Pulp mills and waste-water plants shut off 4 inch lines that carry fibre, grit and slurry, which clog ordinary valves.
We want a hand-operated knife gate valve to sell from stock, about 1,500 a year.

1. It fits between two ASME B16.5 Class 150 raised-face pipe flanges, NPS 4 (229 mm outside), and measures 50.8 mm face to face, within 0.5. Each has eight 5/8-11 UNC bolts on a 190.5 mm circle, straddling the valve's upright axis. Fitters tighten them to 60 N m on fibre gaskets.
2. With the line drained, either pipe can come off while the valve stays on the other.
3. Open, it leaves the full 101.6 mm bore clear.
4. It works at 10.3 bar (150 psi), always from the same side, and passes a 15.5 bar shell test. It shuts through settled fibre and then leaks at most 0.2 litres a minute.
5. The liquor is mildly acid, with chlorides. Outside, the valve is hosed down.
6. Sites fit their own 203 mm handwheel, with a 32 mm hexagon bore and a hub 18 mm high. Until then a spanner works the valve.
7. Clockwise shuts. At full pressure this takes at most 250 N at the wheel's rim and 30 turns. A 350 N heave does no harm, and the gate stays where it is left.
8. An operator can see from several metres whether it is open. It takes a 10 mm padlock shackle and a tag plate.
9. A leak to the outside can be stopped with ordinary spanners, in the line.
10. It lasts ten years at one opening and shutting a week, with greasing.
11. One fitter lifts it: at most 16 kg without the wheel. The open valve reaches at most 600 mm above the port's centre.
12. Works cost is at most 300 euros. The maker is a machine shop without a furnace, whose lathe and vice can't hold a piece as large as the pipe flange.

# The design

**What the line and the hand put into the valve**

On the 101.6 mm bore, 10.3 bar pushes the gate sideways with 1.03 MPa x 8,107 mm² = 8.4 kN. Shutting must overcome seat friction (0.3 x 8.4 = 2.5 kN), pressure on the gate's end (7.5 x 114 mm x 1.03 MPa = 0.9 kN) and packing drag, which I estimate at 1.5 kN. That makes about 5 kN.

A 350 N heave on a 101.5 mm radius is 36 N m. With a well-greased drive this can become 10.3 kN of thrust, so every piece from wheel to gate is sized for that.

**An open gate, sealed round its own flat sides**

The gate could rise into a closed bonnet, with only a round stem to seal. Carrying the 147 x 30 mm chest up by the 109 mm stroke adds about 2.9 kg, which takes an estimated 14.2 kg past the 16 kg limit. The bonnet would also fill with fibre. I let the gate rise into the open and pack round it.

Three rings of 8 mm square braid with PTFE lie in a chamber 23.5 x 130 mm. A gland presses them down with two M12 bolts, whose nuts can follow the packing by 8 mm. That cures a leak in the line.

**Cutting fibre and finding the seat**

A rubber seat would seal tighter, but grit and the gate's edge would cut it. The permitted leak allows metal. The gate is 7.5 mm of 316 plate with a round end and a 45 degree bevel 6 mm deep, which leaves a 1.5 mm land. As a plate supported round the bore it sees 1.24 x 1.03 x (50.8/7.5)² = 59 MPa, against 205 at yield. At 4 mm it would reach yield.

Pressure always comes from one side, so one seat is enough. Two cast wedges, 35 degrees either side of the bottom, meet the bevel and push the gate onto the seat. The body's slot is 9.5 mm wide and the seat stands 0.95 mm proud of it, so the gate bears on seat and wedges only. A recess on the upstream side gives solids somewhere to go.

**Bolting up a body only 50.8 mm long**

Each face has its own eight tapped holes, so either pipe comes off alone. The top two on each side face the gate's slot. They are blind, start on bosses and stop 3 mm short of the slot.

At 60 N m a bolt pulls about 60 / (0.2 x 15.9 mm) = 19 kN, 16.7 mm outside the raised face. This bends the lugs and the wall between them. The lugs are 12.7 mm thick, and the wall is 14 mm below the port and 17 mm beside the slot.

**A screw that lifts quickly but doesn't run back**

A turning stem with its nut on the gate would save height, but it wouldn't show the position above the wheel. Here the nut turns in a yoke and the stem rises. Its end stands 5.5 mm above the nut when shut and 114.5 mm when open.

The thread is 3/4 inch Acme, six to the inch, left-hand so that clockwise shuts. The stroke takes 109 / 4.23 = 25.7 turns. Its lead angle is 4.6 degrees, against a friction angle of 7 degrees at 0.12. A two-start thread would halve the turns, but at 9 degrees only friction outside the thread would keep it from running back.

The stem is cold-drawn 304, slotted to straddle the gate, with two 8 mm shoulder screws one above the other. The cheeks keep 51 mm² beside a hole: 10.3 kN / 51 = 203 MPa, against 350. One 10 mm screw, about as strong in bending, would leave 33 mm² and 310 MPa.

**Legs facing the gate's flat sides**

Legs beyond the gate's edges would stand about 120 mm apart. Facing its flat sides they stand 50 mm apart, which cuts the bending at the hub (load x span / 4) from 309 to 129 N m. The pads under them overhang the pipe flanges, with 14.7 mm of air below, or 8 mm under the bolt heads.

**Thrust both ways, with or without a wheel**

Shutting pushes the brass stem nut's collar up under the hub. For opening, the wheel's hub could carry the pull, but the valve must also work without a wheel. A brass thrust nut, M38 x 1.5, does it instead.

Ball bearings would ease the turning but need seals against hosing. Greased bronze washers are enough: 8.7 N m in the thread plus 5 kN x 21.9 mm x 0.12 = 13.1 N m makes 21.8 N m, or 215 N at the rim. A nipple feeds a groove in the journal, and two flats lead the grease to both washers.

**What 1,500 a year asks of the shapes**

Body, gland and yoke are investment castings, annealed by the foundry because the shop has no furnace. Welded plate would need more labour and would pull the seat out of true. A ceramic core forms the body's slot and leaves through the top. Pipe faces, seat, wedges and chamber carry about 1 mm of stock. The body is too large for the lathe, so the gasket serration is milled.

The gate is laser cut, milled and ground. Stem and nuts are turned from bar. Washers and tag plate are laser cut. To stay within 300 euros, only the wetted pieces are 316; yoke and stem are 304. Packing, bolts, lock nuts, pins, set screw and grease nipple are bought.

**Building it from the port upwards**

The gate slides into the upright body, flat side to the seat. Packing, gland and gland bolts follow, then the stem and its cross screws. The stem nut is screwed on and a washer laid on its collar. The yoke comes in from the side and drops over the nut. The upper washer, thrust nut, wheel washer, wheel nut, set screw, nipple and tag plate finish it. The yoke is tightened last, after a full stroke has lined it up.

**Check against the brief**

- Flange fit: met. 50.8 mm face to face, 224.5 mm over the lugs.
- 60 N m on the bolts: not met by calculation. At the raised face's edge a lug is 44 mm wide and sees 6 x 19,000 x 16.7 / (44 x 12.7²) = 268 MPa, against 205 at yield. The lugs must be thickened to about 16 mm, which gives 169 MPa, and the wall worked out, then both tested.
- Either pipe removable: met.
- Clear bore: met by the gate, whose edge stands 0.9 mm above the bore when open, with the nut's end play taken up. The port is cast to size without allowance, so its core must grow by the foundry's minus tolerance, and its diameter is to be gauged.
- 10.3 bar: met by calculation in the gate. 15.5 bar shell: to be tested on each valve. A clamped strip of the chest's wall gives 0.5 x 1.55 x (116/10.25)² = 99 MPa, against 205. The packing chamber's 8.25 mm wall, which also takes the packing's squeeze, is still to be calculated.
- Seat leak and cutting through fibre: to be tested. The seat is milled, not lapped.
- Liquor: 316 on all wetted metal; to be proved in service. Hosing: the same. The painted steel wheel nut and the plated grease nipple will rust first, so both must change to stainless steel.
- Wheel: met. The hub has 18.5 mm of height for its 18, and a spanner fits the same flats. Drawn at 32 mm like the bore, they need a minus tolerance.
- 250 N at the rim: 215 N calculated, to be tested. It holds up to a washer friction of 0.15, so it depends on grease.
- 30 turns: met, 25.7. Gate stays put: met by calculation.
- 350 N heave: met by calculation, with 203 MPa against 350 in the stem and 5,150 x 19.5 / 8 / 50.3 = 250 against 450 in each cross screw. A long spanner can exceed it and do damage; this stays open until the tag plate states the 36 N m limit.
- Visible position, padlock (13 mm hole) and tag plate: met. To lock the wheel, the padlock needs a chain.
- Leak cured in the line: met, within the 8 mm of gland travel.
- Ten years: to be tested. I estimate 0.2 mm of wear on a 1 mm washer in 520 shuttings. Changing the lower washer means taking the yoke off, and the bare stem thread needs a brush of grease.
- Mass: estimated 14.2 kg, to be weighed. Height: met, 530 mm.
- Cost: not costed; foundry quotes and shop hours are needed before release. Plain washers, a gland cast to size, 304 on dry pieces and bought fasteners serve it.

design.py (build123d, millimetres) builds the pieces and their assembly, and ends with product, the parts list, where each made piece names the folder of its shop programs. Its other words: bodies: what moves as one, the first standing still; joins: how the copies of a body hold; joints: a tree, each at 0 in the pose drawn; holds_by: the pair that keeps a setting, or hand, or load; stops: copies that meet at the end of a range; couples: gears, screws, belts and cables; order: each copy with the way it comes from, and how far; show: about six seconds of the product at work; stands: false if it is held, hung or bolted down; mounted: what a wall, door or bench holds; yearly: how many are made in a year; spec: the ratings, loads, sizes and flows of such a product; turn: leaves its place by turning.

FILE: design.py
"""Knife gate valve, 4 inch, Class 150 lug body, rising stem, without its handwheel.

The flow runs along +x, onto the seat. Heights are measured from the port's centre, with the gate shut.
"""
import math

from build123d import *


INCH = 25.4
STOCK = 1  # left on cast faces for machining

# Pipe faces: ASME B16.5 Class 150, NPS 4
BORE = 4 * INCH
FACE_X = 1 * INCH
RAISED_D, RAISED_H = 157.2, 1.6
SERRATION, SERRATION_DEEP = 0.56, 0.03  # spiral serration for the gasket, 45 grooves an inch: a finish, cut but not drawn
BOLT_CIRCLE, LUGS = 7.5 * INCH, 8
LUG_TAP_D, LUG_PITCH, LUG_DRILL = 5 / 8 * INCH, INCH / 11, 13.5  # 5/8-11 UNC
BLIND_TAP, BLIND_DRILL = 14.1, 17.6  # the two top holes of each face take studs, in 0.67 d of full thread, and stop 3 short of the gate's slot
BLIND_BOSS = 26  # they start on bosses, level with the raised face
FLANGE_R, FLANGE_T, LUG_R, LUG_TAPER, LUG_BLEND = 80, 12.7, 17, 12, 9
LUG_X = FACE_X - RAISED_H
LUG_ANGLES = [(k + 0.5) * 360 / LUGS for k in range(LUGS)]
PORT_Z = BOLT_CIRCLE / 2 * math.cos(math.pi / LUGS) + LUG_R  # over the tips of the lowest lugs

# Body
SHELL_R = 75  # the wall between the flanges, which the lugs bend when the pipe's bolts are drawn up
CHEST_T, CHEST_W, CHEST_Z = 30, 147, 50  # the flat part that the gate rises through
FLARE_ROOT, FLARE_Y, FLARE_W, FLARE_ZS = 69, 80, 26, (45, CHEST_Z, 57)  # its foot flares into a rounded lip, from lug to lug
BOX_T, BOX_W, BOX_R, BOX_Z = 40, 150, 11, 108  # packing box
TOP_Z, TOP_T = 143, 14  # top flange
EAR_W, EAR_Y, EAR_R = 32, 108, 13  # its ears, for the gland
PAD_X, PAD_W, PAD_R = 57, 66, 9  # its pads, for the yoke
EDGE_R, BLEND_R = 1.5, 3  # on cast edges and in cast corners
ARROW_Z, ARROW_L, ARROW_W, ARROW_H = 82, 20, 14, 1  # cast on the far edge of the chest, it points with the flow, to the seat

# Gate
GATE_T, GATE_R, GATE_TOP, GATE_EDGE_R = 7.5, 57, 221, 2
BEVEL, BEVEL_ARC = 6, 160  # 45 degree knife edge, on the side away from the seat
BEVEL_R = GATE_R + GATE_T / 2 - BEVEL  # the bevel's cone, in the gate's middle plane
STROKE = 109  # clears the bore with all the drive's play taken up; gate and collar are sized to meet flat at its end, as the opening stop

# Inside the body
SLOT_T, SLOT_R = GATE_T + 2, GATE_R + 1  # cored, and wide enough that the gate bears on seat and wedges only
SEAT_X, SEAT_R, SEAT_RELIEF = GATE_T / 2 + 0.05, 60, 3
SUMP_X, SUMP_R, SUMP_SLOPE, SUMP_ARC = -14, 61, 5, 190  # clear-out recess ahead of the gate
WEDGE_ANGLE, WEDGE_W = 35, 12  # from the bottom, to each side
PACKING, PACKING_RINGS = 8, 3  # square braid, as thick as the room round the gate
PACKED_H, SWELL = 0.9 * PACKING, 0.4  # the gland flattens each ring by a tenth, which swells it against gate and chamber
CHAMBER_T, CHAMBER_W, CHAMBER_R = GATE_T + 2 * PACKING, 2 * (GATE_R + PACKING), GATE_EDGE_R + PACKING
CHAMBER_Z, LEAD_IN = 113, 1  # milled, with a chamfer at its mouth and on the gland's lip

# Gland
GLAND_Z, GLAND_T, GLAND_W, GLAND_L = 158, 14, 43, 126
GLAND_NECK, GLAND_R = 75, 12
GLAND_PLAY, GLAND_GAP = 0.4, 1.25  # a side: the lip is guided by the chamber, and the slot stays clear of the gate
LIP_Z = CHAMBER_Z + PACKING_RINGS * PACKED_H
GLAND_BOLT_Y, GLAND_BOLT_L = 92, 65  # their nuts take 10 N m, and can follow the packing down by 8
GLAND_HOLE, NECK_HOLE = 14, 13.5  # round in the gland, square in the body's ears for the bolts' necks

# Yoke
FOOT_T, FOOT_X, FOOT_R = 10, 23, 5
YOKE_BOLT_X, YOKE_BOLT_Y, YOKE_BOLT_L, YOKE_HOLE = 45, 21, 50, 11
LEG_X, LEG_T, LEG_W, LEG_TOP, ARCH_R = 25, 7.5, 26, 366, 9
RIB_X, RIB_T, RIB_FLARE, RIB_TOP = 44.5, 8, 30, 345
HUB_D, HUB_Z, HUB_TOP = 54, 342, 376
HUB_BORE, HUB_SPOT, HUB_RECESS = 40, 48, 3  # spot-faced below and recessed above for the thrust washers
LOCK_Z, LOCK_R, LOCK_HOLE, LOCK_SLOPE = 328, 13, 13, 45  # lock-out ear
PLAQUE_X, PLAQUE_Z = 43, 278  # pad for the nameplate
NIPPLE_Z, NIPPLE_SEAT, NIPPLE_SPOT, NIPPLE_D = 358, 26, 10, 6  # on the far side of the hub

# Stem: 3/4-6 Acme 2G, left-hand, so that clockwise shuts
STEM_D, LEAD, FLANK, THREAD_TIP = 0.75 * INCH, INCH / 6, 14.5, 1.5
STEM_ROOT, NUT_MINOR, NUT_MAJOR = 14.3, 14.8, 19.55
STEM_Z, THREAD_Z, STEM_TOP, STEM_CHAMFER = 184, 242, 421, 2.5
CLEVIS_ZS, CLEVIS_PIN, CLEVIS_GRIP = (193, 208), 8, 20  # ISO 7379 shoulder screws: the plain shoulder carries the gate, and the nut tightens against it
CLEVIS_HOLE, CLEVIS_SLOT, CLEVIS_TOP = CLEVIS_PIN + 0.3, 8, GATE_TOP + 0.1  # the play lets the gate find its seat

# Stem nut, and what sits on it
NUT_Z, NUT_TOP, NUT_CHAMFER = GATE_TOP + STROKE, 415.5, 0.5
THRUST_T, THRUST_HOLE = 1, HUB_BORE + 0.5  # a bronze washer on each end of the hub
POCKET_R, POCKETS = 2, 5  # notches in its bore hold grease against both its faces; one always lies at a flat of the journal
COLLAR_D, COLLAR_TOP, COLLAR_CHAMFER = 47, HUB_Z - THRUST_T, 2.5  # carries the shutting thrust
JOURNAL_D, END_PLAY = HUB_BORE - 0.08, 0.3
GREASE_Z, GREASE_W, GREASE_D = 354, 8, 38  # groove in the journal, fed by the nipple
GREASE_AF, GREASE_FOOT = 38.4, COLLAR_TOP + 0.2  # two flats along the journal lead the grease to both washers, clear of the M38 thread and the collar's face
FINE_PITCH, RELIEF_DEEP, RELIEF_W = 1.5, 1.15, 2.5  # of the two outer threads
RING_THREAD, RING_H = 38, 8  # M38 x 1.5 thrust nut: it carries the opening thrust, whose drag tightens it on the journal's shoulder
RING_Z = HUB_TOP - HUB_RECESS + THRUST_T + END_PLAY
PEG_D, PEG_DEEP, PEG_Z = 3, 2.5, 5  # two holes in its rim for a hook spanner
DRIVE_Z, DRIVE_TOP, DRIVE_AF = RING_Z + RING_H, 402, 32  # takes the hub of the 203 mm handwheel
DRIVE_D = RING_THREAD - 2 * RELIEF_DEEP  # over its corners, which the thrust nut passes
NUT_THREAD_Z, NUT_THREAD_TOP, NUT_CLEAR = 358, 385, 20  # the Acme thread stays clear of the stem's plain shank
NUT_CONE_Z = NUT_THREAD_Z - (NUT_CLEAR - NUT_MINOR) / 2
WHEEL_THREAD = 30  # M30 x 1.5
NUT_GROOVES = [(WHEEL_THREAD - 2 * RELIEF_DEEP, DRIVE_TOP, RELIEF_W), (DRIVE_D, RING_Z, RELIEF_W), (GREASE_D, GREASE_Z - GREASE_W / 2, GREASE_W)]  # diameter, foot, width
WASHER_D, WASHER_T = 57, 1.2
WASHER_PLAY = 0.3  # its hole is a hexagon, and it lies on the thrust nut
WHEEL_NUT_AF, WHEEL_NUT_H = 46, 12
SET_D, SET_PITCH, SET_L, SET_Z = 4, 0.7, 8, 7.5  # set screw that locks the wheel nut, in its far flat
SET_TIP_D, SET_TIP_OUT, SET_TIP_IN = 1.9, 0.9, 1  # its brass tip

# Nameplate, on the outer face of its pad
PLATE_W, PLATE_H, PLATE_T, PLATE_R = 22, 58, 0.8, 2
PLATE_Z = (PLAQUE_Z + RIB_TOP) / 2
PIN_D, PIN_L, PIN_PITCH, PIN_HOLE, PIN_DEEP = 2.5, 6, 48, 3, 7

# Bought fasteners by thread: across flats, head height, nut height, height over the nylon ring
HEXAGONS = {6: (10, 4, 5.2, 7), 10: (16, 6.4, 8.4, 11.4), 12: (18, 7.5, 10.8, 14.4)}

UP = (Align.CENTER, Align.CENTER, Align.MIN)
DOWN = (Align.CENTER, Align.CENTER, Align.MAX)
RISING = (Align.CENTER, Align.MIN)
YOKE_BOLTS = [(i * YOKE_BOLT_X, j * YOKE_BOLT_Y) for i in (-1, 1) for j in (-1, 1)]
GLAND_BOLTS = [(0, j * GLAND_BOLT_Y) for j in (-1, 1)]
PIN_ZS = [PLATE_Z + k * PIN_PITCH / 2 for k in (-1, 1)]
LUG_HOLES = [(BOLT_CIRCLE / 2 * math.cos(math.radians(a)), BOLT_CIRCLE / 2 * math.sin(math.radians(a))) for a in LUG_ANGLES]
BLIND_HOLES = [(y, z) for y, z in LUG_HOLES if z > CHEST_Z]
OPEN_HOLES = [(y, z) for y, z in LUG_HOLES if z < CHEST_Z]


def quartered(*corners):
    """A whole outline from its corners in the first quarter."""
    return [(i * x, j * y) for i, j in ((1, 1), (-1, 1), (-1, -1), (1, -1)) for x, y in corners[:: i * j]]


def blend(casting, radius, where):
    """Fillets those seams of the last feature whose middles lie where asked."""
    fillet([e for e in casting.edges(Select.NEW) if where(e.center())], radius)


def flange():
    """The scalloped flange on the seat's side, with stock on its raised face and bosses."""
    taper = math.radians(LUG_TAPER)
    tip_x, tip_y = LUG_R * math.sin(taper), LUG_R * math.cos(taper)
    root_y = tip_y + (tip_x + 2 * LUG_R) * math.tan(taper)
    with BuildPart() as part:
        with BuildSketch(Plane.YZ.offset(LUG_X)) as outline:
            Circle(FLANGE_R)
            with PolarLocations(BOLT_CIRCLE / 2, LUGS, LUG_ANGLES[0]):
                Circle(LUG_R)
                Polygon((tip_x, -tip_y), (tip_x, tip_y), (-2 * LUG_R, root_y), (-2 * LUG_R, -root_y), align=None)
            fillet([v for v in outline.vertices() if math.hypot(v.X, v.Y) < FLANGE_R + 1], LUG_BLEND)
        extrude(amount=-FLANGE_T)
        fillet(part.faces().sort_by(Axis.X)[0].edges(), EDGE_R)
        fillet(part.faces().sort_by(Axis.X)[-1].edges(), 1)
        with BuildSketch(Plane.YZ.offset(LUG_X)):
            Circle(RAISED_D / 2)
            with Locations(BLIND_HOLES):
                Circle(BLIND_BOSS / 2)
        extrude(amount=RAISED_H + STOCK)
        fillet([e for e in part.edges().filter_by_position(Axis.X, LUG_X - 0.1, LUG_X + 0.1) if e.is_closed and e.radius < LUG_R], 1)
    return part.part


def shell():
    """The wall between the flanges: a half round that runs up into the chest."""
    with BuildPart() as part:
        with BuildSketch() as section:
            Rectangle(CHEST_T, SHELL_R + BLEND_R, align=RISING)
            with Locations((0, SHELL_R)):
                RectangleRounded(2 * (LUG_X - FLANGE_T), 4 * BLEND_R, BLEND_R, align=RISING, mode=Mode.SUBTRACT)
        revolve(axis=Axis.X, revolution_arc=-180)
        extrude([section.sketch.face(), section.sketch.face().rotate(Axis.Z, 180)], CHEST_Z, (0, 0, 1))
        with BuildSketch(Plane.XY.offset(CHEST_Z)):
            RectangleRounded(CHEST_T, CHEST_W, BLEND_R)
        extrude(amount=TOP_Z - CHEST_Z)
    return part.part


def top_flange():
    """The packing box, with two ears for the gland and two pads for the yoke."""
    under = TOP_Z - TOP_T
    with BuildPart() as part:
        with BuildSketch(Plane.XY.offset(under)) as plan:
            RectangleRounded(2 * PAD_X, PAD_W, PAD_R)
            Polygon(*quartered((BOX_T / 2 + 2 * EDGE_R, BOX_W / 2 - BOX_R), (EAR_W / 2, EAR_Y)), align=None)
            fillet([v for v in plan.vertices() if abs(v.Y) > BOX_W / 2 - BOX_R - 1], EAR_R)
            fillet([v for v in plan.vertices() if abs(v.X) < BOX_T and abs(v.Y) < PAD_W / 2 + 1], 2 * BLEND_R)
        extrude(amount=TOP_T + STOCK)
        fillet(part.faces().sort_by(Axis.Z)[0].edges(), 1)
        with BuildSketch(Plane.XY.offset(under)):
            RectangleRounded(BOX_T, BOX_W, BOX_R)
        extrude(amount=BOX_Z - under)
        fillet(part.faces().filter_by(Axis.Z).sort_by(Axis.Z)[1].inner_wires()[0].edges(), 1)
        fillet(part.faces().sort_by(Axis.Z)[0].edges(), 2 * BLEND_R)
    return part.part


def body_outside():
    """The casting without its core; the ears' square holes keep the gland bolts from turning."""
    seat_side = flange()
    with BuildPart() as part:
        add(shell())
        add([seat_side, seat_side.mirror(Plane.YZ)])
        blend(part, 1, lambda p: p.Z > CHEST_Z + 5 and math.isclose(abs(p.X), CHEST_T / 2))
        with BuildSketch(Plane.YZ) as flare:
            Polygon(*zip((FLARE_ROOT, FLARE_Y, FLARE_ROOT), FLARE_ZS), align=None)
            fillet(flare.vertices().sort_by(Axis.X)[-1], EDGE_R)
            mirror(about=Plane.YZ)
        extrude(amount=FLARE_W / 2, both=True)
        add(top_flange())
        blend(part, EDGE_R, lambda p: p.Z < TOP_Z - TOP_T - BLEND_R)
        with BuildSketch(Plane.XY.offset(TOP_Z - TOP_T)):
            with Locations(GLAND_BOLTS):
                RectangleRounded(NECK_HOLE, NECK_HOLE, 1)
        extrude(amount=TOP_T + STOCK, mode=Mode.SUBTRACT)
        with BuildSketch(Plane.XZ.offset(-CHEST_W / 2)):
            with Locations((0, ARROW_Z)):
                Polygon((ARROW_L / 2, 0), (0, ARROW_W / 2), (0, -ARROW_W / 2), align=None)
                Rectangle(ARROW_L / 2, ARROW_W / 3, align=(Align.MAX, Align.CENTER))
        extrude(amount=-ARROW_H)
    return part.part


def chamber(less=0):
    """The plan of the packing chamber, smaller by so much a side."""
    with BuildSketch(mode=Mode.PRIVATE) as plan:
        RectangleRounded(CHAMBER_T - 2 * less, CHAMBER_W - 2 * less, CHAMBER_R - less)
    return plan.sketch


def body_core(prints=0):
    """The room inside the casting: port, clear-out recess, gate slot and packing chamber, less seat ring and wedges."""
    with BuildPart() as wedges:
        with BuildSketch(Plane.YZ):
            with PolarLocations(GATE_R, 2, -90 - WEDGE_ANGLE, 4 * WEDGE_ANGLE):
                Rectangle(3 * WEDGE_W, WEDGE_W)
        extrude(amount=FACE_X, both=True)
        with BuildSketch():
            Polygon((0, 0), (FACE_X, 0), (FACE_X, BEVEL_R - STOCK + FACE_X), (-FACE_X, BEVEL_R - STOCK - FACE_X), (-FACE_X, 0), align=None)
        revolve(axis=Axis.X, mode=Mode.SUBTRACT)
    with BuildPart() as core:
        with BuildSketch(Plane.YZ):
            Circle(SLOT_R)
            Rectangle(2 * SLOT_R, TOP_Z, align=RISING)
        extrude(amount=SLOT_T / 2, both=True)
        fillet(core.edges().filter_by(Plane.YZ), 1)
        with BuildSketch(Plane.XY.rotated((-90 - SUMP_ARC / 2, 0, 0))) as sump:
            Polygon((SLOT_T / 2, 0), (SLOT_T / 2, SUMP_R), (SUMP_X + SUMP_SLOPE, SUMP_R), (SUMP_X, BORE / 2 - 2 * STOCK), (SUMP_X, 0), align=None)
            fillet(sump.vertices().group_by(Axis.Y)[-1], 1)
        revolve(axis=Axis.X, revolution_arc=SUMP_ARC)
        with BuildSketch(Plane.YZ.offset(SEAT_X - STOCK)):
            Circle(SEAT_R - STOCK)
        extrude(amount=FACE_X, mode=Mode.SUBTRACT)
        add(wedges.part, mode=Mode.SUBTRACT)
        Cylinder(BORE / 2, 2 * (FACE_X + STOCK + prints), rotation=(0, 90, 0))
        with BuildSketch(Plane.XY.offset(CHAMBER_Z + STOCK)):
            add(chamber(STOCK))
        extrude(amount=TOP_Z + prints - CHAMBER_Z)
        fillet(core.faces().filter_by(Axis.Z).sort_by(Axis.Z)[-2].outer_wire().edges(), 1)
    return core.part


def make_body():
    relief_x = SEAT_X - SEAT_RELIEF
    with BuildPart() as body:
        add(body_outside())
        add(body_core(), mode=Mode.SUBTRACT)
        split(bisect_by=Plane.XY.offset(TOP_Z), keep=Keep.BOTTOM)
        with BuildSketch(Plane.XY.offset(CHAMBER_Z)):
            add(chamber())
        extrude(amount=TOP_Z - CHAMBER_Z, mode=Mode.SUBTRACT)
        chamfer(body.edges(Select.LAST).group_by(Axis.Z)[-1], LEAD_IN)
        with Locations([Plane((way * FACE_X, 0, 0), x_dir=(0, way, 0), z_dir=(way, 0, 0)) for way in (-1, 1)]):
            Cylinder((BOLT_CIRCLE + BLIND_BOSS) / 2 + 1, STOCK, align=UP, mode=Mode.SUBTRACT)
            with Locations(OPEN_HOLES):
                Cylinder(LUG_TAP_D / 2, FACE_X, align=DOWN, mode=Mode.SUBTRACT)
            with Locations(BLIND_HOLES):
                Cylinder(LUG_TAP_D / 2, BLIND_TAP, align=DOWN, mode=Mode.SUBTRACT)
                Cylinder(LUG_DRILL / 2, BLIND_DRILL, align=DOWN, mode=Mode.SUBTRACT)
        with BuildSketch():  # the seat, its relief, and the wedges' faces, which lie on the bevel's cone
            Polygon((SEAT_X, 0), (SEAT_X, SEAT_R), (relief_x, SEAT_R), (relief_x, BEVEL_R + relief_x), (-BEVEL, BEVEL_R - BEVEL), (-BEVEL, 0), align=None)
        revolve(axis=Axis.X, mode=Mode.SUBTRACT)
        with Locations(Plane.XY.offset(TOP_Z)), Locations(YOKE_BOLTS):
            Cylinder(YOKE_HOLE / 2, TOP_T, align=DOWN, mode=Mode.SUBTRACT)
    return body.part


def make_gate():
    deep, out = -GATE_T / 2 - 1, GATE_R + 1
    with BuildPart() as gate:
        with BuildSketch(Plane.XY.offset(-GATE_R)):
            RectangleRounded(GATE_T, 2 * GATE_R, GATE_EDGE_R)
        extrude(amount=GATE_R + GATE_TOP)
        with BuildSketch(Plane.YZ):
            Circle(GATE_R)
            Rectangle(2 * GATE_R, GATE_TOP, align=RISING)
            with Locations([(0, z) for z in CLEVIS_ZS]):
                Circle(CLEVIS_HOLE / 2, mode=Mode.SUBTRACT)
        extrude(amount=GATE_T, both=True, mode=Mode.INTERSECT)
        with BuildSketch(Plane.XY.rotated((-90 - BEVEL_ARC / 2, 0, 0))):
            Polygon((out - BEVEL_R, out), (deep, out), (deep, BEVEL_R + deep), align=None)
        revolve(axis=Axis.X, revolution_arc=BEVEL_ARC, mode=Mode.SUBTRACT)
        with Locations(Plane.YZ.offset(deep)), PolarLocations(out, 2, -90 - BEVEL_ARC / 2, 2 * BEVEL_ARC):
            Cone(BEVEL + 2, 0, BEVEL + 2, align=UP, mode=Mode.SUBTRACT)  # the bevel runs out below the packing
    return gate.part


def make_packing():
    with BuildPart() as ring:
        with BuildSketch():
            add(chamber(-SWELL))
            RectangleRounded(GATE_T - 2 * SWELL, 2 * (GATE_R - SWELL), GATE_EDGE_R - SWELL, mode=Mode.SUBTRACT)
        extrude(amount=PACKED_H)
    return ring.part


def make_gland():
    with BuildPart() as gland:
        with BuildSketch(Plane.XY.offset(GLAND_Z)) as plan:
            Polygon(*quartered((GLAND_W / 2, GLAND_L / 2), (EAR_W / 2, GLAND_NECK), (EAR_W / 2, EAR_Y)), align=None)
            fillet(plan.vertices(), GLAND_R)
        extrude(amount=GLAND_T)
        fillet(gland.edges().filter_by(Plane.XY), EDGE_R)
        with BuildSketch(Plane.XY.offset(LIP_Z)):
            add(chamber(GLAND_PLAY))
        extrude(amount=GLAND_Z - LIP_Z)
        chamfer(gland.edges().group_by(Axis.Z)[0], LEAD_IN / 2)
        fillet(gland.faces().filter_by(Axis.Z).sort_by(Axis.Z)[1].inner_wires()[0].edges(), EDGE_R)
        with BuildSketch(Plane.XY.offset(LIP_Z)):
            add(chamber(PACKING - GLAND_GAP))
            with Locations(GLAND_BOLTS):
                Circle(GLAND_HOLE / 2)
        extrude(amount=GLAND_Z + GLAND_T - LIP_Z, mode=Mode.SUBTRACT)
    return gland.part


def yoke_casting():
    """Two legs of T section on their feet, and the hub; with stock on soles and hub."""
    sole, foot_top, back, arch = TOP_Z - STOCK, TOP_Z + FOOT_T, LEG_X + LEG_T, HUB_Z - STOCK
    with BuildPart() as frame:
        with BuildSketch(Plane.XZ) as front:
            Polygon((-back, sole), (-LEG_X, sole), (-LEG_X, arch), (LEG_X, arch), (LEG_X, sole), (back, sole), (back, PLAQUE_Z), (PLAQUE_X, PLAQUE_Z),
                    (PLAQUE_X, RIB_TOP), (back, RIB_TOP), (back, LEG_TOP), (-back, LEG_TOP), align=None)
            fillet([v for v in front.vertices() if v.Y > sole and v.Y != arch], BLEND_R)
            fillet([v for v in front.vertices() if v.Y == arch], ARCH_R)
        extrude(amount=LEG_W / 2, both=True)
        fillet([e for e in frame.edges().filter_by(Plane.XZ) if e.center().Z > sole + 1], EDGE_R)
    slope = math.radians(LOCK_SLOPE)
    ear_x, ear_low = RIB_X + LOCK_R / math.sin(slope), LOCK_R / math.cos(slope)
    plain = [(RIB_X, PLAQUE_Z - 2 * BLEND_R), (PLAQUE_X - BLEND_R, PLAQUE_Z + BLEND_R), (PLAQUE_X - BLEND_R, RIB_TOP)]
    eared = [(RIB_X, LOCK_Z - ear_low), (ear_x, LOCK_Z), (RIB_X, LOCK_Z + ear_low)]
    with BuildPart() as ribs:
        with BuildSketch(Plane.XZ) as outline:
            for way, middle in ((1, plain), (-1, eared)):
                corners = [(back - 3, sole), (PAD_X - 3, sole), (PAD_X - 3, foot_top), (RIB_X, foot_top + RIB_FLARE), *middle, (back - 3, LEG_TOP - 2)]
                Polygon(*[(way * x, z) for x, z in corners[::way]], align=None)
            fillet([v for v in outline.vertices() if abs(v.X) >= RIB_X and v.Y > foot_top], LOCK_R)
            with Locations((-RIB_X, LOCK_Z)):
                Circle(LOCK_HOLE / 2, mode=Mode.SUBTRACT)
        extrude(amount=RIB_T / 2, both=True)
        fillet([e for e in ribs.edges().filter_by(Plane.XZ) if abs(e.center().X) > back and e.center().Z > sole + 1], EDGE_R)
    with BuildPart() as feet:
        with BuildSketch(Plane.XY.offset(sole)) as plan:
            RectangleRounded(2 * PAD_X, PAD_W, PAD_R)
            Rectangle(2 * FOOT_X, PAD_W, mode=Mode.SUBTRACT)
            fillet([v for v in plan.vertices() if abs(v.X) < FOOT_X + 1], FOOT_R)
        extrude(amount=foot_top - sole)
        fillet(feet.edges().group_by(Axis.Z)[-1], EDGE_R)
    with BuildPart() as yoke:
        add(frame.part)
        for feature in (ribs, feet):
            add(feature.part)
            blend(yoke, 2, lambda p: p.Z > TOP_Z)
        with Locations((0, 0, arch)):
            Cylinder(HUB_D / 2, HUB_TOP + STOCK - arch, align=UP)
        blend(yoke, BLEND_R, lambda p: p.Z > HUB_Z)
    return yoke.part

def make_yoke():
    with BuildPart() as yoke:
        add(yoke_casting())
        split(bisect_by=Plane.XY.offset(TOP_Z), keep=Keep.TOP)
        split(bisect_by=Plane.XY.offset(HUB_TOP), keep=Keep.BOTTOM)
        with Locations((0, 0, HUB_TOP)):
            Cylinder(HUB_BORE / 2, HUB_TOP - HUB_Z, align=DOWN, mode=Mode.SUBTRACT)
            Cylinder(HUB_SPOT / 2, HUB_RECESS, align=DOWN, mode=Mode.SUBTRACT)
        with Locations((0, 0, HUB_Z)):
            Cylinder(HUB_SPOT / 2, ARCH_R, align=DOWN, mode=Mode.SUBTRACT)
        with Locations(Plane.XY.offset(TOP_Z)), Locations(YOKE_BOLTS):
            Cylinder(YOKE_HOLE / 2, FOOT_T, align=UP, mode=Mode.SUBTRACT)
        with Locations(Plane((0, NIPPLE_SEAT, NIPPLE_Z), z_dir=(0, 1, 0))):
            Cylinder(NIPPLE_SPOT / 2, HUB_D, align=UP, mode=Mode.SUBTRACT)
            Cylinder(NIPPLE_D / 2, NIPPLE_SEAT, align=DOWN, mode=Mode.SUBTRACT)
        with Locations(Plane.YZ.offset(PLAQUE_X)), Locations([(0, z) for z in PIN_ZS]):
            Cylinder(PIN_D / 2, PIN_DEEP, align=DOWN, mode=Mode.SUBTRACT)
    return yoke.part


def acme_groove(floor_r, mouth_r, first, last):
    """The turns of a left-hand groove whose middle crosses +x at height first, up to last."""
    half = THREAD_TIP / 2 + abs(mouth_r - floor_r) * math.tan(math.radians(FLANK))
    with BuildPart(mode=Mode.PRIVATE) as turn:
        with BuildLine() as path:
            Helix(LEAD, LEAD, floor_r, lefthand=True)
        with BuildSketch(Plane.XZ):
            Polygon((floor_r, -THREAD_TIP / 2), (mouth_r, -half), (mouth_r, half), (floor_r, THREAD_TIP / 2), align=None)
        sweep(path=path.line, is_frenet=True)
    return [Pos(0, 0, first + k * LEAD) * turn.part for k in range(math.ceil((last - first) / LEAD))]


def make_stem():
    with BuildPart() as stem:
        with Locations((0, 0, STEM_Z)):
            Cylinder(STEM_D / 2, STEM_TOP - STEM_Z, align=UP)
        chamfer(stem.edges().sort_by(Axis.Z)[0], 1)
        chamfer(stem.edges().sort_by(Axis.Z)[-1], STEM_CHAMFER)
        add(acme_groove(STEM_ROOT / 2, STEM_D / 2 + 0.3, THREAD_Z, STEM_TOP + LEAD / 2), mode=Mode.SUBTRACT)
        with Locations((0, 0, STEM_Z)):
            Box(CLEVIS_SLOT, STEM_D + 1, CLEVIS_TOP - STEM_Z, align=UP, mode=Mode.SUBTRACT)
        with Locations([(0, 0, z) for z in CLEVIS_ZS]):
            Cylinder(CLEVIS_HOLE / 2, STEM_D + 1, rotation=(0, 90, 0), mode=Mode.SUBTRACT)
    return stem.part


def make_stem_nut():
    c, clear, collar, journal, minor = NUT_CHAMFER, NUT_CLEAR / 2, COLLAR_D / 2, JOURNAL_D / 2, NUT_MINOR / 2
    ring, drive, top = RING_THREAD / 2, DRIVE_D / 2, WHEEL_THREAD / 2
    first = THREAD_Z + (math.floor((NUT_CONE_Z - THREAD_Z) / LEAD) - 1.5) * LEAD  # half a lead off the stem's groove
    with BuildPart() as nut:
        with BuildSketch(Plane.XZ):
            Polygon((clear, NUT_Z), (collar - COLLAR_CHAMFER, NUT_Z), (collar, NUT_Z + COLLAR_CHAMFER), (collar, COLLAR_TOP), (journal, COLLAR_TOP),
                    (journal, RING_Z - c / 2), (journal - c / 2, RING_Z), (ring, RING_Z), (ring, DRIVE_Z - c), (ring - c, DRIVE_Z), (drive, DRIVE_Z),
                    (drive, DRIVE_TOP), (top, DRIVE_TOP), (top, NUT_TOP - 2 * c), (top - 2 * c, NUT_TOP),
                    (clear, NUT_TOP), (clear, NUT_THREAD_TOP), (minor, NUT_THREAD_TOP), (minor, NUT_THREAD_Z), (clear, NUT_CONE_Z), align=None)
            for d, z, w in NUT_GROOVES:
                with Locations((d / 2, z)):
                    Rectangle(journal, w, align=Align.MIN, mode=Mode.SUBTRACT)
        revolve(axis=Axis.Z)
        with BuildSketch(Plane.XY.offset(DRIVE_Z)):
            Circle(collar)
            RegularPolygon(DRIVE_AF / 2, 6, major_radius=False, rotation=30, mode=Mode.SUBTRACT)
        extrude(amount=DRIVE_TOP - DRIVE_Z, mode=Mode.SUBTRACT)
        with BuildSketch(Plane.XY.offset(GREASE_FOOT)):
            Rectangle(COLLAR_D, COLLAR_D)
            Rectangle(COLLAR_D, GREASE_AF, mode=Mode.SUBTRACT)
        extrude(amount=RING_Z - GREASE_FOOT, mode=Mode.SUBTRACT)
        add(acme_groove(NUT_MAJOR / 2, minor - 0.3, first, NUT_THREAD_TOP + LEAD / 2), mode=Mode.SUBTRACT)
    return nut.part


def make_thrust_washer():
    with BuildPart() as washer:
        Cylinder(COLLAR_D / 2, THRUST_T, align=UP)
        Hole(THRUST_HOLE / 2)
        with PolarLocations(THRUST_HOLE / 2, POCKETS, 90):
            Hole(POCKET_R)
    return washer.part


def make_thrust_nut():
    with BuildPart() as nut:
        Cylinder(COLLAR_D / 2, RING_H, align=UP)
        chamfer(nut.edges().filter_by(GeomType.CIRCLE), NUT_CHAMFER / 2)
        Hole(RING_THREAD / 2)
        with Locations([Plane((way * COLLAR_D / 2, 0, PEG_Z), z_dir=(way, 0, 0)) for way in (-1, 1)]):
            Cylinder(PEG_D / 2, PEG_DEEP, align=DOWN, mode=Mode.SUBTRACT)
    return nut.part


def make_wheel_washer():
    with BuildPart() as washer:
        with BuildSketch():
            Circle(WASHER_D / 2)
            RegularPolygon(DRIVE_AF / 2 + WASHER_PLAY, 6, major_radius=False, rotation=30, mode=Mode.SUBTRACT)
        extrude(amount=WASHER_T)
    return washer.part


def hexagon(flats, height):
    """A hexagon with its corners chamfered at 30 degrees on both ends."""
    r = flats / 2
    drop = r * math.tan(math.radians(30)) / 4
    with BuildPart(mode=Mode.PRIVATE) as part:
        with BuildSketch():
            RegularPolygon(r, 6, major_radius=False)
        extrude(amount=height)
        with BuildSketch(Plane.XZ):
            Polygon((0, 0), (r - 0.1, 0), (1.25 * r - 0.1, drop), (1.25 * r - 0.1, height - drop), (r - 0.1, height), (0, height), align=None)
        revolve(axis=Axis.Z, mode=Mode.INTERSECT)
    return part.part


def make_wheel_nut():
    with BuildPart() as nut:
        add(hexagon(WHEEL_NUT_AF, WHEEL_NUT_H))
        Hole(WHEEL_THREAD / 2)
        with Locations(Plane((0, 0, SET_Z), z_dir=(0, 1, 0))):
            Cylinder(SET_D / 2, WHEEL_NUT_AF / 2, align=UP, mode=Mode.SUBTRACT)
    return nut.part


def make_nameplate():
    with BuildPart() as plate:
        with BuildSketch():
            RectangleRounded(PLATE_W, PLATE_H, PLATE_R)
            with GridLocations(0, PIN_PITCH, 1, 2):
                Circle(PIN_HOLE / 2, mode=Mode.SUBTRACT)
        extrude(amount=PLATE_T)
    return plate.part


# Bought parts


def make_bolt(d, length):
    flats, head, _, _ = HEXAGONS[d]
    with BuildPart() as bolt:
        Cylinder(d / 2, length, align=DOWN)
        chamfer(bolt.edges().sort_by(Axis.Z)[0], 0.6)
        add(hexagon(flats, head))
    return bolt.part


def make_lock_nut(d):
    flats, _, height, over = HEXAGONS[d]
    with BuildPart() as nut:
        Cylinder(0.47 * flats, over, align=UP)
        fillet(nut.edges().sort_by(Axis.Z)[-1], 0.1 * flats)
        add(hexagon(flats, height))
        Hole(d / 2)
    return nut.part


def make_gland_bolt():
    d, shank, thread, head_d, head_h, neck = 12, 10.9, 30, 30, 6.5, 8
    dome = (head_d**2 / 4 + head_h**2) / (2 * head_h)
    with BuildPart() as bolt:
        with Locations((0, 0, head_h - dome)):
            Sphere(dome)
        split(bisect_by=Plane.XY, keep=Keep.TOP)
        Box(d, d, neck, align=DOWN)
        Cylinder(shank / 2, GLAND_BOLT_L - thread, align=DOWN)
        with Locations((0, 0, -GLAND_BOLT_L)):
            Cylinder(d / 2, thread, align=UP)
        chamfer(bolt.edges().sort_by(Axis.Z)[0], 1)
    return bolt.part


def make_clevis_bolt():
    d, thread, neck_d, neck, head_d, head_h, key, socket = 6, 11, 4.6, 2.6, 13, 5.5, 4, 3.3
    with BuildPart() as bolt:
        Cylinder(head_d / 2, head_h, align=UP)
        Cylinder(CLEVIS_PIN / 2, CLEVIS_GRIP, align=DOWN)
        Cylinder(neck_d / 2, CLEVIS_GRIP + neck, align=DOWN)
        with Locations((0, 0, -CLEVIS_GRIP - thread)):
            Cylinder(d / 2, thread - neck, align=UP)
        chamfer([bolt.edges().sort_by(Axis.Z)[k] for k in (0, -1)], 0.5)
        with BuildSketch(Plane.XY.offset(head_h)):
            RegularPolygon(key / 2, 6, major_radius=False)
        extrude(amount=-socket, mode=Mode.SUBTRACT)
    return bolt.part


def make_nipple():
    deep, flats, high, tip = 5.5, 7, 3, 10.5
    with BuildPart() as nipple:
        with BuildSketch(Plane.XZ):
            Polygon((0, -deep), (2.4, -deep), (3, 0.6 - deep), (3, high), (2.45, 4.4), (2.45, 5.8), (3.25, 6.8), (3.25, 7.9), (1.6, tip), (0, tip), align=None)
        revolve(axis=Axis.Z)
        with BuildSketch():
            RegularPolygon(flats / 2, 6, major_radius=False, rotation=30)
        extrude(amount=high)
        with Locations((0, 0, tip)):
            Cylinder(1, 1, mode=Mode.SUBTRACT)
        with Locations((0, 0, tip - 0.9)):
            Sphere(0.9)  # the ball that closes it
        with Locations((0, 0, -deep)):
            Cylinder(1.25, deep + high, align=UP, mode=Mode.SUBTRACT)
    return nipple.part


def make_set_screw_tip():
    with BuildPart(mode=Mode.PRIVATE) as tip:
        Cylinder(SET_TIP_D / 2, SET_TIP_OUT + SET_TIP_IN, align=UP)
        chamfer(tip.edges().sort_by(Axis.Z)[0], 0.15)
    return tip.part


def make_set_screw():
    key, socket = 2, 2.5
    with BuildPart() as screw:
        with Locations((0, 0, SET_TIP_OUT)):
            Cylinder(SET_D / 2, SET_L - SET_TIP_OUT, align=UP)
        chamfer(screw.edges().filter_by(GeomType.CIRCLE), 0.4)
        add(make_set_screw_tip(), mode=Mode.SUBTRACT)
        with BuildSketch(Plane.XY.offset(SET_L)):
            RegularPolygon(key / 2, 6, major_radius=False)
        extrude(amount=-socket, mode=Mode.SUBTRACT)
    return screw.part


def make_pin():
    over, ridge, groove, tip, head_d, head_h = 2.7, 0.35, 0.5, 0.75, 4.4, 1.5
    with BuildPart() as pin:
        with BuildSketch():
            Circle(PIN_D / 2)
            for side in (-17, 17):  # the ridges beside each groove are squeezed into the hole's wall
                with PolarLocations((over - ridge) / 2, 3, side):
                    Circle(ridge / 2)
            with PolarLocations(PIN_D / 2, 3):
                Rectangle(groove, groove, rotation=45, mode=Mode.SUBTRACT)
        extrude(amount=tip - PIN_L)
        with Locations((0, 0, -PIN_L)):
            Cone(0.95, 1.2, tip, align=UP)
        with BuildSketch(Plane.XZ):
            with BuildLine():
                TangentArc((0, head_h), (head_d / 2, 0), tangent=(1, 0))
                Polyline((head_d / 2, 0), (0, 0), (0, head_h))
            make_face()
        revolve(axis=Axis.Z)
    return pin.part


if __name__ == "__main__":
    port, upturned, to_right, to_left, to_back = Pos(0, 0, PORT_Z), Rot(180, 0, 0), Plane.YZ.location, Rot(0, -90, 0), Rot(-90, 0, 0)
    on_spigot = port * Pos(0, WHEEL_THREAD / 2, DRIVE_TOP + SET_Z) * to_back
    packing, gland_bolt, gland_nut, pin, thrust_washer = make_packing(), make_gland_bolt(), make_lock_nut(12), make_pin(), make_thrust_washer()
    yoke_bolt, yoke_nut, clevis_bolt, clevis_nut = make_bolt(10, YOKE_BOLT_L), make_lock_nut(10), make_clevis_bolt(), make_lock_nut(6)
    assembly = Compound(children=[
        port * make_body(),  # Body-1
        port * make_gate(),  # Gate-1
        *[port * Pos(0, 0, CHAMBER_Z + k * PACKED_H) * packing for k in range(PACKING_RINGS)],  # Packing ring
        port * make_gland(),  # Gland-1
        *[port * Pos(x, y, TOP_Z - TOP_T) * upturned * gland_bolt for x, y in GLAND_BOLTS],  # Gland bolt
        *[port * Pos(x, y, GLAND_Z + GLAND_T) * gland_nut for x, y in GLAND_BOLTS],  # Gland nut
        port * make_stem(),  # Stem-1
        *[port * Pos(STEM_D / 2, 0, z) * to_right * clevis_bolt for z in CLEVIS_ZS],  # Clevis bolt
        *[port * Pos(STEM_D / 2 - CLEVIS_GRIP, 0, z) * to_left * Rot(0, 0, 30) * clevis_nut for z in CLEVIS_ZS],  # Clevis nut
        port * make_stem_nut(),  # Stem nut-1
        port * make_yoke(),  # Yoke-1
        *[port * Pos(x, y, TOP_Z - TOP_T) * upturned * yoke_bolt for x, y in YOKE_BOLTS],  # Yoke bolt
        *[port * Pos(x, y, TOP_Z + FOOT_T) * yoke_nut for x, y in YOKE_BOLTS],  # Yoke nut
        *[port * Pos(0, 0, z) * thrust_washer for z in (COLLAR_TOP, HUB_TOP - HUB_RECESS)],  # Thrust washer
        port * Pos(0, 0, RING_Z) * make_thrust_nut(),  # Thrust nut-1
        port * Pos(0, 0, DRIVE_Z) * make_wheel_washer(),  # Wheel washer-1
        port * Pos(0, 0, DRIVE_TOP) * make_wheel_nut(),  # Wheel nut-1
        on_spigot * make_set_screw(),  # Set screw-1
        on_spigot * make_set_screw_tip(),  # Set screw tip-1
        port * Pos(0, NIPPLE_SEAT, NIPPLE_Z) * to_back * make_nipple(),  # Grease nipple-1
        port * Pos(PLAQUE_X, 0, PLATE_Z) * to_right * make_nameplate(),  # Nameplate-1
        *[port * Pos(PLAQUE_X + PLATE_T, 0, z) * to_right * pin for z in PIN_ZS],  # Nameplate pin
    ])


def copies(name, count):
    return [f"{name}-{k + 1}" for k in range(count)]


def thread(male, d, pitch, start, end):
    return [{"male": male, "d": d, "pitch": pitch, "from": [0, 0, start], "to": [0, 0, end]}]


def put(names, way, travel, **how):
    return {"put": names, "from": way, "travel": travel, **how}


ABOVE, BELOW, LEFT, RIGHT, BEHIND = [0, 0, 1], [0, 0, -1], [-1, 0, 0], [1, 0, 0], [0, 1, 0]
SS304 = {"material": "stainless steel 304", "finish": "stainless steel"}
SS316 = {"material": "stainless steel 316", "finish": "stainless steel"}
BRASS = {"material": "brass C360", "finish": "brass"}
SET_SCREW = f"set screw with brass tip M{SET_D} x {SET_L}, socket 2, A2"
FULL_TURN = 360 * STROKE / LEAD

product = {
    "name": "Knife gate valve, 4 inch",
    "yearly": 1500,
    "pieces": {
        "Body": {"folder": "body", **SS316},  # CF8M, solution annealed after casting
        "Gate": {"folder": "gate", **SS316},
        "Gland": {"folder": "gland", **SS316},  # CF8M, solution annealed after casting
        "Yoke": {"folder": "yoke", **SS304},  # CF8, solution annealed after casting
        "Stem": {"folder": "stem", **SS304},  # cold drawn to a proof stress of 350 MPa or more
        "Stem nut": {"folder": "stem_nut", **BRASS,  # half-hard bar
                     "threads": thread(True, WHEEL_THREAD, FINE_PITCH, DRIVE_TOP + RELIEF_W, NUT_TOP) + thread(True, RING_THREAD, FINE_PITCH, RING_Z + RELIEF_W, DRIVE_Z)},
        "Thrust washer": {"folder": "thrust_washer", "material": "phosphor bronze", "finish": "bronze"},  # hard-rolled CuSn8, greased
        "Thrust nut": {"folder": "thrust_nut", **BRASS, "threads": thread(False, RING_THREAD, FINE_PITCH, 0, RING_H)},
        "Wheel washer": {"folder": "wheel_washer", **SS304},  # captive on the flats, and loose until a handwheel's hub fills them
        "Wheel nut": {"folder": "wheel_nut", "material": "free-cutting steel 11SMnPb30", "finish": "#e8820c paint", "threads": thread(False, WHEEL_THREAD, FINE_PITCH, 0, WHEEL_NUT_H)},
        "Nameplate": {"folder": "nameplate", **SS304},
        "Packing ring": {"bought": "braided gland packing 8 x 8, synthetic fibre with PTFE, cut to length", "material": "braided fibre cord with PTFE", "finish": "white plastic", "grams": 23},
        "Gland bolt": {"bought": "carriage bolt M12 x 65, DIN 603, A2", **SS304, "grams": 70, "threads": thread(True, 12, 1.75, -GLAND_BOLT_L, 30 - GLAND_BOLT_L)},
        "Gland nut": {"bought": "ISO7040 M12", **SS304},
        "Yoke bolt": {"bought": f"ISO4017 M10x{YOKE_BOLT_L}", **SS304},
        "Yoke nut": {"bought": "ISO7040 M10", **SS304},
        "Clevis bolt": {"bought": f"shoulder screw {CLEVIS_PIN} x {CLEVIS_GRIP}, M6, ISO 7379, A2-70", **SS304, "grams": 15, "threads": thread(True, 6, 1, -CLEVIS_GRIP - 11, -CLEVIS_GRIP - 2.6)},
        "Clevis nut": {"bought": "ISO7040 M6", **SS304},
        "Set screw": {"bought": SET_SCREW, **SS304, "grams": 0.5, "threads": thread(True, SET_D, SET_PITCH, SET_TIP_OUT, SET_L)},
        "Set screw tip": {"bought": SET_SCREW, "material": "brass", "finish": "brass", "grams": 0.05},
        "Grease nipple": {"bought": "grease nipple M6, DIN 71412 A, straight", "material": "zinc steel", "finish": "zinc steel", "grams": 3, "threads": thread(True, NIPPLE_D, 1, -5.5, 0)},
        "Nameplate pin": {"bought": "grooved pin 2.5 x 6, round head, ISO 8746, A2", **SS304, "grams": 0.3},
    },
    "bodies": {
        "frame": ["Body-1", "Yoke-1"],
        "nut": ["Stem nut-1", "Thrust nut-1", "Wheel washer-1", "Wheel nut-1", "Set screw-1", "Set screw tip-1"],
        "gate": ["Gate-1", "Stem-1", *copies("Clevis bolt", 2), *copies("Clevis nut", 2)],
    },
    "joins": [[pin, "Yoke-1", "press"] for pin in copies("Nameplate pin", 2)],
    "joints": [
        {"name": "turn", "type": "hinge", "on": "frame", "moves": "nut", "at": [0, 0, PORT_Z + NIPPLE_Z], "axis": ABOVE, "range": [0, FULL_TURN],
         "holds_by": ["Stem-1", "Stem nut-1"]},  # the screw locks itself: its lead angle is 4.6 degrees
        {"name": "lift", "type": "slide", "on": "frame", "moves": "gate", "at": [0, 0, PORT_Z + TOP_Z], "axis": ABOVE, "range": [0, STROKE]},
    ],
    "couples": [{"follows": "lift", "drive": "turn", "ratio": LEAD / 360, "left": True, "between": ["Stem-1", "Stem nut-1"]}],
    "stops": [{"joint": "lift", "at": 0, "between": ["Gate-1", "Body-1"]}, {"joint": "lift", "at": STROKE, "between": ["Gate-1", "Stem nut-1"]}],
    "order": [
        {"put": ["Body-1"]},
        put(["Gate-1"], ABOVE, 210),
        *[put([ring], ABOVE, 110) for ring in copies("Packing ring", PACKING_RINGS)],  # cut lengths, laid round the gate with their butts staggered and tamped down
        put(["Gland-1"], ABOVE, 90),
        put(copies("Gland bolt", 2), BELOW, 68),
        put(copies("Gland nut", 2), ABOVE, 30),
        put(["Stem-1"], ABOVE, 40),
        put(copies("Clevis bolt", 2), RIGHT, 35),
        put(copies("Clevis nut", 2), LEFT, 20),
        put(["Stem nut-1"], ABOVE, 90, lead=-LEAD, at=[0, 0, PORT_Z + NUT_Z]),
        put(["Thrust washer-1"], ABOVE, 85),
        {"put": ["Yoke-1"], "path": [[0, 0, 85], [0, -100, 0]]},  # brought in from the side, over the gate, then lowered onto the stem nut
        put(copies("Yoke bolt", 4), BELOW, 55),
        put(copies("Yoke nut", 4), ABOVE, 30),  # tightened last, once a full stroke has lined the yoke up
        put(["Thrust washer-2"], ABOVE, 50),
        put(["Thrust nut-1"], ABOVE, 50),
        put(["Wheel washer-1"], ABOVE, 45),
        put(["Wheel nut-1"], ABOVE, 25),
        put(["Set screw-1", "Set screw tip-1"], BEHIND, 12),
        put(["Grease nipple-1"], BEHIND, 15),
        put(["Nameplate-1"], RIGHT, 15),
        put(copies("Nameplate pin", 2), RIGHT, 15),
    ],
    "show": [{"move": {"turn": FULL_TURN}, "seconds": 3, "steady": True}, {"move": {"turn": 0}, "seconds": 3, "steady": True}],
    "stands": False,
    "mounted": ["Body-1"],  # bolted between two pipe flanges
    "spec": {
        "size": [2 * PAD_X, 2 * EAR_Y, PORT_Z + STEM_TOP],
        "mates": [["Body-1", "PCD 190.5"]],
        "work": [{"drive": "turn", "by": "hand", "out": "lift", "travel": STROKE, "newtons": 5000}],
        # seat friction, line pressure on the gate's end and the packing's drag make 5 kN, which takes 22 N m, greased;
        # 36 N m is a hand's full force on the rim of the 203 mm wheel, and the most that the drive is rated for
        "loads": [{"in": "Body-1", "bar": 10.3}, {"joint": "turn", "newton_metres": 36}, {"on": "Gate-1", "newtons": 8400, "way": RIGHT, "at": [-GATE_T / 2, 0, PORT_Z]}],
        "flows": [{"of": "water", "bar": 10.3, "in": [2 - FACE_X, 0, PORT_Z], "out": [FACE_X - 2, 0, PORT_Z], "open": {"turn": FULL_TURN, "lift": STROKE}, "shut": {"turn": 0, "lift": 0}, "bore": 100}],
    },
}
